Line crews need a parallel groove clamp to join two bare stranded conductors side by side: a house service, a jumper or a tap off a low-voltage overhead main. The conductors lie parallel, carry almost no pull at the joint, and form one electrical pole. Crews meet every pairing of sizes, in aluminium and copper, so one clamp must suit the whole range.

The fitter works from a ladder or bucket in gloves, with a 9/16 in wrench. The clamp must open far enough to take a conductor from the side without coming apart in the hand. It then hangs on the line, bare, in rain and sun. Covers, where wanted, are supplied by others. Crews carry the clamps by the bagful, and several may sit close together at a service head, so size and mass matter.

| Need | Target or limit |
|---|---|
| Yearly volume | 100,000 |
| Conductors | Two, each 2 AWG to 4/0 concentric-lay strand (ASTM B231 or B8), 7.4 to 13.4 mm across, any pairing |
| Current | 300 A continuous; 10 kA for 1 s |
| Joint temperature | No hotter than the conductor at 300 A |
| Tightening | 20 N m on a 9/16 in wrench |
| Over-tightening | At 24 N m, no stripped thread and no folded part |
| Side entry | 4/0 goes in with the clamp still in one piece |
| Size, closed and empty | At most 50 mm wide, 45 mm along the conductors, 50 mm high |
| Mass | At most 110 g |
| Factory cost | At most 1.50 USD |

The designer's answer:

**What the line asks of the clamp**

1. **Clamping force.** The 9/16 in wrench points to a standard 3/8 in bolt. With a torque factor of 0.2, 20 N m gives 20 / (0.2 × 0.009525) = 10.5 kN. At 24 N m it is 12.6 kN.

2. **The hard case is a mixed pair.** A 7.4 mm tap beside a 13.4 mm main leaves a 6 mm step. The clamp must press both with similar force, so something has to lean.

**One bolt between two conductors**

3. **A central bolt and a bridging cap.** The cap spans both conductors like a balance beam, and on equal conductors each gets half the force, 5.25 kN. Two bolts in line along the conductors would grip more, but a second bolt and washer add about 39 g. That takes a 97 g clamp to 136 g, over the limit, and gives the fitter two things to tighten. A bolt outside the conductors would load the nearer one more heavily.

4. **The thread is in the base.** A loose nut underneath would need a second wrench. The base is therefore a W: two grooves with a ridge between them, tapped 3/8-16. The ridge stands 11.9 mm above the base's lowest level and the underside arches up 1.6 mm, which leaves about 10.1 mm of thread below the countersink. That is more than one bolt diameter.

5. **Groove spacing follows from the bolt.** From the centre outwards there are 5.55 mm of ridge, 6.8 and 7.2 mm of groove and a 2.3 mm wall: 21.85 mm, or 43.7 mm overall. The conductors sit 12.35 mm either side of the bolt. A wider ridge would give more metal beside the thread, but it would lengthen the lever that bends the cap.

**Letting the cap lean**

6. **A round crown under a flat washer.** On the mixed pair the cap leans about atan(6 / 24.7) = 14°. The crown has a 17 mm radius over 25° each way, so it rolls under the washer and the line of force stays near the bolt axis.

7. **A slot for the bolt.** An 11 mm round hole would allow under 3° of lean. The slot is 18.5 mm across the clamp and 10 mm wide, and allows 16.7°. The margin covers a small tap whose strands bed down.

8. **Seats over the groove centres.** Each seat peaks 12.35 mm out, so on a matched pair the conductor pushes straight up and does not spread the wing. Shut and empty, the gap is 4.7 mm, so a 7.4 mm conductor stops the cap 2.7 mm before its tips land. Two 4/0 conductors hold it 8.7 mm up.

**Getting 4/0 in from the side**

9. **Twelve turns and a tilt.** Twelve turns lift the head 19 mm. With the cap tilted, 14.7 mm opens between its tip and the wall, enough for 13.4 mm. The whole thread still holds. A plain bolt would unscrew fully after about 19 turns from shut, and the base would drop free and could hit someone below the ladder. The bolt's end is therefore peened over after assembly, too wide to enter the thread again, and must still show below the base at twelve turns. At 43.5 mm long it shows 1.4 mm. A stock 38.1 mm bolt would end 4 mm up inside the thread, and a stock 44.45 mm one would make the clamp 50.5 mm high.

**Metal and strength**

10. **Aluminium 6061-T6 for both bodies.** They weigh about 57 g together. In a copper alloy they would weigh roughly three times that and break the mass limit alone. Aluminium also suits the aluminium strand; beside copper it relies on the inhibitor to keep water out.

11. **The crown needs thick metal.** The bending moment there is 5.25 kN × 12.35 mm = 64.8 N m. Beside the slot, 28.1 mm of metal 8.6 mm thick has a modulus of 28.1 × 8.6² / 6 = 346 mm³, so the stress is 187 MPa against a least yield of 240 MPa. A 30 mm long clamp would reach about 263 MPa, hence 38.1 mm.

12. **Leaning costs strength.** On the mixed pair the cap touches the main about 10.4 mm from the bolt axis and the tap about 13.6 mm, so the main takes about 10.5 × 13.6 / 24 = 5.95 kN. The worst section moves to the channel roof on the high side, 2.9 mm from the bolt axis, where 28.9 mm of metal is about 6.6 mm thick. There the stress is 5.95 kN × 7.5 mm / (28.9 × 6.6² / 6 mm³) = 213 MPa.

13. **The base is easier.** Beside the thread it has 28.6 mm of metal 10.3 mm tall: 64.8 N m / 506 mm³ = 128 MPa. Taking half the thread cylinder as sheared metal, 10.5 kN / 151 mm² = 70 MPa, about half the shear yield.

14. **Current.** The base's least section between the grooves is 4.7 × 38.1 = 179 mm². In 6061, at about 43% IACS, that equals 77 mm² of copper: enough for aluminium 4/0, but not for copper 4/0 at 107 mm². The cap's 28.9 × 6.6 = 191 mm² brings the pair to 159. No steel ring surrounds a conductor.

**Making 100,000 a year**

15. **Extrude both profiles and saw to length.** Each needs about 4 km a year, which soon pays for a die. Common die-casting alloys yield at around 160 MPa, below the cap's stress. Forging could carry the load, but needs trimming and a costlier tool. The cost aim therefore favours constant sections with one machined opening each.
    - Base: extrude, age, saw, drill, countersink, tap, tumble, conversion coat. The ridge has a flat top for the drill.
    - Cap: extrude, age, saw, mill the slot from the crown side with a 10 mm cutter, tumble, conversion coat.
    - Neither is anodised, because that would insulate the contacts.

16. **Bought parts.**
    - Hex tap bolt 3/8-16, grade 5, fully threaded, zinc plated, made to length at 43.5 mm. At 10.5 kN on 50 mm² it carries 210 MPa. Its lead angle of 3.4° is well below the friction angle, so it locks itself.
    - Wide 3/8 washer, 25.4 mm across, zinc plated. It reaches 7.7 mm past the slot on each side, and is hardened because it bears along a line.
    - About 1 ml of oxide inhibitor with zinc grit. It helps break the oxide film and keeps water out, so the grooves can stay smooth.

**Order of assembly**

1. Set the base in a nest, grooves up, and dose the grooves. Keep grease off the thread.
2. Lay the cap between the walls, crown up.
3. Lay the washer on the crown.
4. Pass the bolt through and run it lightly into the base.
5. Rest the bolt's head on an anvil and peen its point over.
6. Check that the cap lifts and rocks, then bag.

**Check against the brief**

| Target | Verdict |
|---|---|
| Conductors, any pairing | Fit met: cap 2.7 to 8.7 mm above shut on equal pairs; a mixed pair needs about 14° of lean, nearly 16° once bedded, and 16.7° is available. Grip on a bedded mixed pair to be tested |
| 300 A; 10 kA for 1 s | Base and cap together conduct better than 4/0; contacts to be tested |
| Joint temperature | To be tested by current cycling |
| Rain and sun, copper beside aluminium | Not shown: the zinc's thickness isn't set, and peening breaks it; coatings must be chosen, then weathered |
| 20 N m, 9/16 in wrench | Not shown: the cap reaches about 213 MPa with a dry thread, against a least yield of 240, but yields if the torque factor is below 0.18. The crown will flatten slightly where the washer bears along a line |
| 24 N m | To be tested: 256 MPa on the mixed pair passes least yield at the surface; a rectangular section has about 1.5 times its first-yield moment before it folds, so 360 MPa by this sum, but a greased thread brings 341. The thread sees 83 MPa, or 111 greased, against a shear yield of about 139 |
| Side entry of 4/0 | Met: 14.7 mm at twelve turns with the cap tilted by hand, the whole thread still holding; to be tried in gloves |
| Size | Width and length met: 43.7 × 38.1 mm. Height is 49.5 mm as drawn, but a standard tap bolt's head may reach 6.8 mm, making 50.3; the order must hold bolt and head to 50 mm overall |
| Mass | Met: 97 g |
| Volume | Met by the choice of process: about 4 km of each profile a year |
| Cost | Not costed, and to be priced before release; served by two sawn profiles, one bolt, no nut and smooth grooves, but the bolt's special length and its peening add to it |

**Trade-offs and open points**

- A greased thread raises the force to about 14 kN at 20 N m. The cap then reaches 249 MPa even on equal conductors, and 284 on the mixed pair, and may take a set. This stays open: the channel roof must be thickened, or the thread's friction controlled.
- Only 0.8 mm of metal stands beside the thread at the top of the ridge.
- On the mixed pair the cap's low tip clears the groove by an estimated 0.4 mm, and about 0.1 mm once the tap has bedded. If the cap drifts, the tip touches and takes some force from the tap. The tip needs more clearance, or the tap's remaining force must be worked out.
- With two 4/0 conductors the cap's tips overlap the walls by only 1.2 mm, and on the mixed pair the high tip is level with the wall's top, so the walls guide it weakly.
- The peened end stops a bolt that is being run out, but a hard pull on the wrench could still force it through the aluminium thread and free the base. That hazard isn't closed: the peened width and the torque that it must withstand are to be set, then tested.

design.py (build123d, millimetres) builds the pieces and their assembly, and ends with product, the parts list, where each made piece names the folder of its shop programs. Its other words: bodies: what moves as one, the first standing still; joints: a tree, each at 0 in the pose drawn; after: joints that move first; holds_by: the pair that keeps a setting, or hand, or load; stops: copies that meet at the end of a range; order: each copy with the way it comes from, and how far; show: about six seconds of the product at work; stands: false if it is held, hung or bolted down; mounted: what a wall, door or bench holds; slack: loose by nature, but captive; yearly: how many are made in a year; spec: the ratings, loads, sizes and flows of such a product; tools: tool points with their payload; fills: oil, gas, sand, potting or vacuum in a vessel, not drawn.

FILE: design.py
from math import asin, cos, degrees, radians, sin, sqrt

from build123d import *


LENGTH = 38.1  # both profiles, along the conductors

# Base: each groove takes stranded conductor from 2 AWG (7.4) to 4/0 (13.4), ASTM B231 or B8
WIDTH = 43.7
WALL_HEIGHT = 17.5
WALL = 2.3
GROOVE_R = 7.2
RIDGE_HEIGHT = 11.9  # level with the grooves' centres
RIDGE_EDGE_R = 0.4
RIDGE_FLANK_R = GROOVE_R - RIDGE_EDGE_R  # a little full, for 0.8 of metal beside the thread
COUNTERSINK_D = 10  # lead-in for the bolt
ARCH_R = 40  # hollow underside
CORNER_R = WALL + GROOVE_R
GROOVE_X = WIDTH / 2 - CORNER_R
ARCH_ANGLE = degrees(asin(GROOVE_X / (ARCH_R + CORNER_R)))
ARCH_RISE = (ARCH_R + CORNER_R) * (1 - cos(radians(ARCH_ANGLE)))

# Cap: tangent arcs from the crown round each wing, as radius and swept angle
CROWN_R, CROWN_ANGLE = 17, 25
FLANK_R, FLANK_ANGLE = 22.5, 43
TIP_R = 1.1
# Each seat peaks over its groove's centre, so that 4/0 presses straight up and doesn't spread the wing
SEAT_R = GROOVE_R
INNER_SEAT_R, INNER_SEAT_ANGLE = 14, 17
LIP_R, LIP_ANGLE = 1, 126
CROWN_THICKNESS = 8.6
CHANNEL_SIDE = 4.2  # straight from the lip up to the corner
CHANNEL_CORNER_R = 1.6
ROOF_WIDTH, ROOF_BULGE, ROOF_EDGE_R = 10.6, 0.8, 2.5
SLOT_LENGTH, SLOT_WIDTH = 18.5, 10  # lets the cap rock on unequal conductors
SLOT_DEPTH = 9.8  # ends where the channel is widest

# Hex tap bolt 3/8-16 UNC, ASME B18.2.1 but made to length
THREAD_D, PITCH = 9.525, 25.4 / 16  # threaded to the head; drawn plain
BOLT_LENGTH = 43.5  # its end, peened over after assembly but drawn plain, still shows below the base at OPEN_TURNS
HEAD_FLATS, HEAD_HEIGHT, HEAD_CHAMFER = 14.3, 6, 30
BEARING_D, BEARING_HEIGHT = 13.6, 0.4
POINT_CHAMFER = 1
HEAD_TURN = 13

# Wide washer 3/8, ASME B18.21.1 type A; hardened, since it bears on the crown along a line
WASHER_D, WASHER_THICKNESS, WASHER_EDGE = 25.4, 2, 0.6  # the blanked edge is rolled over on top
WASHER_BORE = 11.1

# Shut and empty, the cap's tips rest on the outer flanks of the grooves
CROWN_END, FLANK_END = radians(CROWN_ANGLE), radians(CROWN_ANGLE + FLANK_ANGLE)
TIP_X = (CROWN_R - FLANK_R) * sin(CROWN_END) + (FLANK_R - TIP_R) * sin(FLANK_END)
TIP_DROP = CROWN_R + (FLANK_R - CROWN_R) * cos(CROWN_END) - (FLANK_R - TIP_R) * cos(FLANK_END)
SHUT_HEIGHT = RIDGE_HEIGHT - sqrt((GROOVE_R - TIP_R) ** 2 - (TIP_X - GROOVE_X) ** 2) + TIP_DROP
SEAT_ANGLE = degrees(asin((TIP_X - GROOVE_X) / (SEAT_R + TIP_R)))
TIP_ANGLE = 180 - CROWN_ANGLE - FLANK_ANGLE + SEAT_ANGLE
CROWN_Z = BOLT_LENGTH - WASHER_THICKNESS
BASE_Z = CROWN_Z - SHUT_HEIGHT
GROOVE_Z = BASE_Z + RIDGE_HEIGHT

# In use
OPEN_TURNS = 12  # the rocked cap lets 4/0 in from the side, and the bolt's peened end comes up to the base
LIFT = OPEN_TURNS * PITCH
ROCK = degrees(asin(SLOT_LENGTH / 2 / CROWN_R) - asin(THREAD_D / 2 / CROWN_R))  # the slot's end meets the bolt; bedded 2 AWG beside 4/0 needs 15.6


def base_section():
    """The extruded W, standing on y = 0."""
    with BuildSketch() as section:
        with BuildLine():
            arch = JernArc((0, ARCH_RISE), (1, 0), ARCH_R, -ARCH_ANGLE)
            corner = JernArc(arch @ 1, arch % 1, CORNER_R, 90 + ARCH_ANGLE)
            outside = Line(corner @ 1, (WIDTH / 2, WALL_HEIGHT - WALL / 2))
            tip = JernArc(outside @ 1, outside % 1, WALL / 2, 180)
            inside = Line(tip @ 1, (WIDTH / 2 - WALL, RIDGE_HEIGHT))
            groove = JernArc(inside @ 1, inside % 1, GROOVE_R, -90)
            flank = JernArc(groove @ 1, groove % 1, RIDGE_FLANK_R, -90)
            edge = JernArc(flank @ 1, flank % 1, RIDGE_EDGE_R, 90)
            Line(edge @ 1, (0, RIDGE_HEIGHT))
            Line((0, RIDGE_HEIGHT), arch @ 0)
        make_face()
        mirror(about=Plane.YZ)
    return section.sketch


def cap_section():
    """The extruded arch, hanging from its crown at the origin."""
    with BuildSketch() as section:
        with BuildLine():
            crown = JernArc((0, 0), (1, 0), CROWN_R, -CROWN_ANGLE)
            flank = JernArc(crown @ 1, crown % 1, FLANK_R, -FLANK_ANGLE)
            tip = JernArc(flank @ 1, flank % 1, TIP_R, -TIP_ANGLE)
            seat = JernArc(tip @ 1, tip % 1, SEAT_R, SEAT_ANGLE)
            inner_seat = JernArc(seat @ 1, seat % 1, INNER_SEAT_R, INNER_SEAT_ANGLE)
            lip = JernArc(inner_seat @ 1, inner_seat % 1, LIP_R, -LIP_ANGLE)
            side = Line(lip @ 1, lip @ 1 + (lip % 1) * CHANNEL_SIDE)
            roof = TangentArc((0, -CROWN_THICKNESS), (ROOF_WIDTH / 2, ROOF_BULGE - CROWN_THICKNESS), tangent=(1, 0))
            Line(side @ 1, roof @ 1)
            Line(roof @ 0, crown @ 0)
        make_face()
        fillet(section.vertices().sort_by_distance(side @ 1)[0], CHANNEL_CORNER_R)
        fillet(section.vertices().sort_by_distance(roof @ 1)[0], ROOF_EDGE_R)
        mirror(about=Plane.YZ)
    return section.sketch


def make_base():
    with BuildPart() as base:
        with BuildSketch(Plane.XZ):
            add(base_section())
        extrude(amount=LENGTH / 2, both=True)
        with Locations((0, 0, RIDGE_HEIGHT)):
            CounterSinkHole(THREAD_D / 2, COUNTERSINK_D / 2, counter_sink_angle=90)  # tapped through 3/8-16 UNC-2B, ASME B1.1
    return base.part


def make_cap():
    with BuildPart() as cap:
        with BuildSketch(Plane.XZ):
            add(cap_section())
        extrude(amount=LENGTH / 2, both=True)
        with BuildSketch():
            SlotOverall(SLOT_LENGTH, SLOT_WIDTH)
        extrude(amount=-SLOT_DEPTH, mode=Mode.SUBTRACT)
    return cap.part


def make_bolt():
    with BuildPart() as bolt:
        with BuildSketch(Plane.XY.offset(BEARING_HEIGHT)):
            RegularPolygon(HEAD_FLATS / 2, 6, major_radius=False)
        extrude(amount=HEAD_HEIGHT - BEARING_HEIGHT)
        with BuildSketch(Plane.XY.offset(HEAD_HEIGHT)):
            Circle(BEARING_D / 2)
        extrude(amount=-HEAD_HEIGHT, taper=HEAD_CHAMFER - 90, mode=Mode.INTERSECT)
        with BuildSketch():
            Circle(BEARING_D / 2)
        extrude(amount=BEARING_HEIGHT)
        with BuildSketch():
            Circle(THREAD_D / 2)
        extrude(amount=-BOLT_LENGTH)
        chamfer(bolt.edges().sort_by(Axis.Z)[0], POINT_CHAMFER)
    return bolt.part


def make_washer():
    with BuildPart() as washer:
        with BuildSketch():
            Circle(WASHER_D / 2)
            Circle(WASHER_BORE / 2, mode=Mode.SUBTRACT)
        extrude(amount=WASHER_THICKNESS)
        fillet(washer.faces().sort_by(Axis.Z)[-1].outer_wire().edges(), WASHER_EDGE)
    return washer.part


if __name__ == "__main__":
    assembly = Compound(children=[
        Location((0, 0, BASE_Z)) * make_base(),  # Base-1
        Location((0, 0, CROWN_Z)) * make_cap(),  # Cap-1
        Location((0, 0, CROWN_Z)) * make_washer(),  # Washer-1
        Location((0, 0, BOLT_LENGTH), (0, 0, HEAD_TURN)) * make_bolt(),  # Bolt-1
    ])

product = {
    "name": "Aluminium parallel groove clamp",
    "yearly": 100000,
    "pieces": {
        "Base": {"folder": "base", "material": "aluminium 6061-T6", "finish": "aluminium",
                 "threads": [{"male": False, "d": THREAD_D, "pitch": PITCH, "from": [0, 0, RIDGE_HEIGHT], "to": [0, 0, ARCH_RISE]}]},
        "Cap": {"folder": "cap", "material": "aluminium 6061-T6", "finish": "aluminium"},
        "Washer": {"bought": "hardened wide flat washer 3/8, ASME B18.21.1 type A, 38 to 45 HRC, zinc plated", "material": "steel", "finish": "zinc steel"},
        "Bolt": {"bought": "hex tap bolt 3/8-16 UNC x 43.5 mm, made to length, fully threaded, ASME B18.2.1 grade 5, zinc plated", "material": "steel", "finish": "zinc steel",
                 "threads": [{"male": True, "d": THREAD_D, "pitch": PITCH, "from": [0, 0, 0], "to": [0, 0, -BOLT_LENGTH]}]},
    },
    "bodies": {"base": ["Base-1"], "bolt": ["Bolt-1"], "washer": ["Washer-1"], "cap": ["Cap-1"]},
    "joints": [
        {"name": "bolt", "type": "screw", "on": "base", "moves": "bolt", "at": [0, 0, GROOVE_Z], "axis": [0, 0, 1],
         "pitch": PITCH, "range": [0, 360 * OPEN_TURNS]},
        # Cap and washer are lifted by hand as far as the head has risen, and the head drives them down again.
        # No guide on the base: they ride loosely on the bolt's shank, captive between its head and the base
        {"name": "lift", "type": "slide", "on": "base", "moves": "washer", "at": [0, 0, CROWN_Z], "axis": [0, 0, 1],
         "range": [0, LIFT], "after": {"bolt": 360 * OPEN_TURNS}, "holds_by": "hand", "slack": True},
        # No pin: the cap is loose on the bolt, and leans and shifts under the washer until both conductors bear
        {"name": "rock", "type": "hinge", "on": "washer", "moves": "cap", "at": [0, 0, CROWN_Z - CROWN_R], "axis": [0, 1, 0],
         "range": [-ROCK, ROCK], "after": {"bolt": 360 * OPEN_TURNS, "lift": LIFT}, "slack": True},
    ],
    "stops": [{"joint": "lift", "at": 0, "between": ["Cap-1", "Base-1"]},
              {"joint": "lift", "at": LIFT, "between": ["Washer-1", "Bolt-1"]},
              {"joint": "rock", "at": -ROCK, "between": ["Cap-1", "Bolt-1"]},
              {"joint": "rock", "at": ROCK, "between": ["Cap-1", "Bolt-1"]}],
    "order": [
        {"put": ["Base-1"]},  # its grooves are dosed with oxide inhibitor
        {"put": ["Cap-1"], "from": [0, 0, 1], "travel": 20},
        {"put": ["Washer-1"], "from": [0, 0, 1], "travel": 10},
        {"put": ["Bolt-1"], "from": [0, 0, 1], "travel": BOLT_LENGTH + 5},  # screwed in until the head seats, then its end is peened over
    ],
    "show": [
        {"move": {"bolt": 360 * OPEN_TURNS}, "seconds": 1.5},
        {"move": {"lift": LIFT}, "seconds": 0.7},
        {"move": {"rock": ROCK}, "seconds": 0.6},
        {"move": {"rock": -ROCK}, "seconds": 0.8},
        {"move": {"rock": 0}, "seconds": 0.5},
        {"move": {"bolt": 0, "lift": 0}, "seconds": 2},
    ],
    "fills": [{"in": "Base-1", "of": "oxide inhibitor grease with zinc grit", "litres": 0.001}],  # breaks and seals the oxide at the contacts
    "stands": False,
    "mounted": ["Base-1"],  # nothing bolts it down: it hangs on the two conductors that it grips
    "spec": {
        "size": [WIDTH, LENGTH, BOLT_LENGTH + HEAD_HEIGHT], "grams": 97,
        "volts": 600, "amps": 300, "hz": 60, "ka": 10, "watts_lost": 1.8,
        "mates": [["Base-1", "conductor groove 2 AWG to 4/0", [x, 0, GROOVE_Z], [0, 1, 0]] for x in (-GROOVE_X, GROOVE_X)],
        # With the bolt opened twelve turns and the cap tilted by hand, the conductors leave over the walls, one at a time
        "swap": {"pull": [0, 0, -1], "grip": "Base-1", "release": "bolt", "live": False, "tools": True},
        "loads": [{"joint": "bolt", "newton_metres": 20}],  # about 10.5 kN, which closes through cap, conductors and base
    },
}
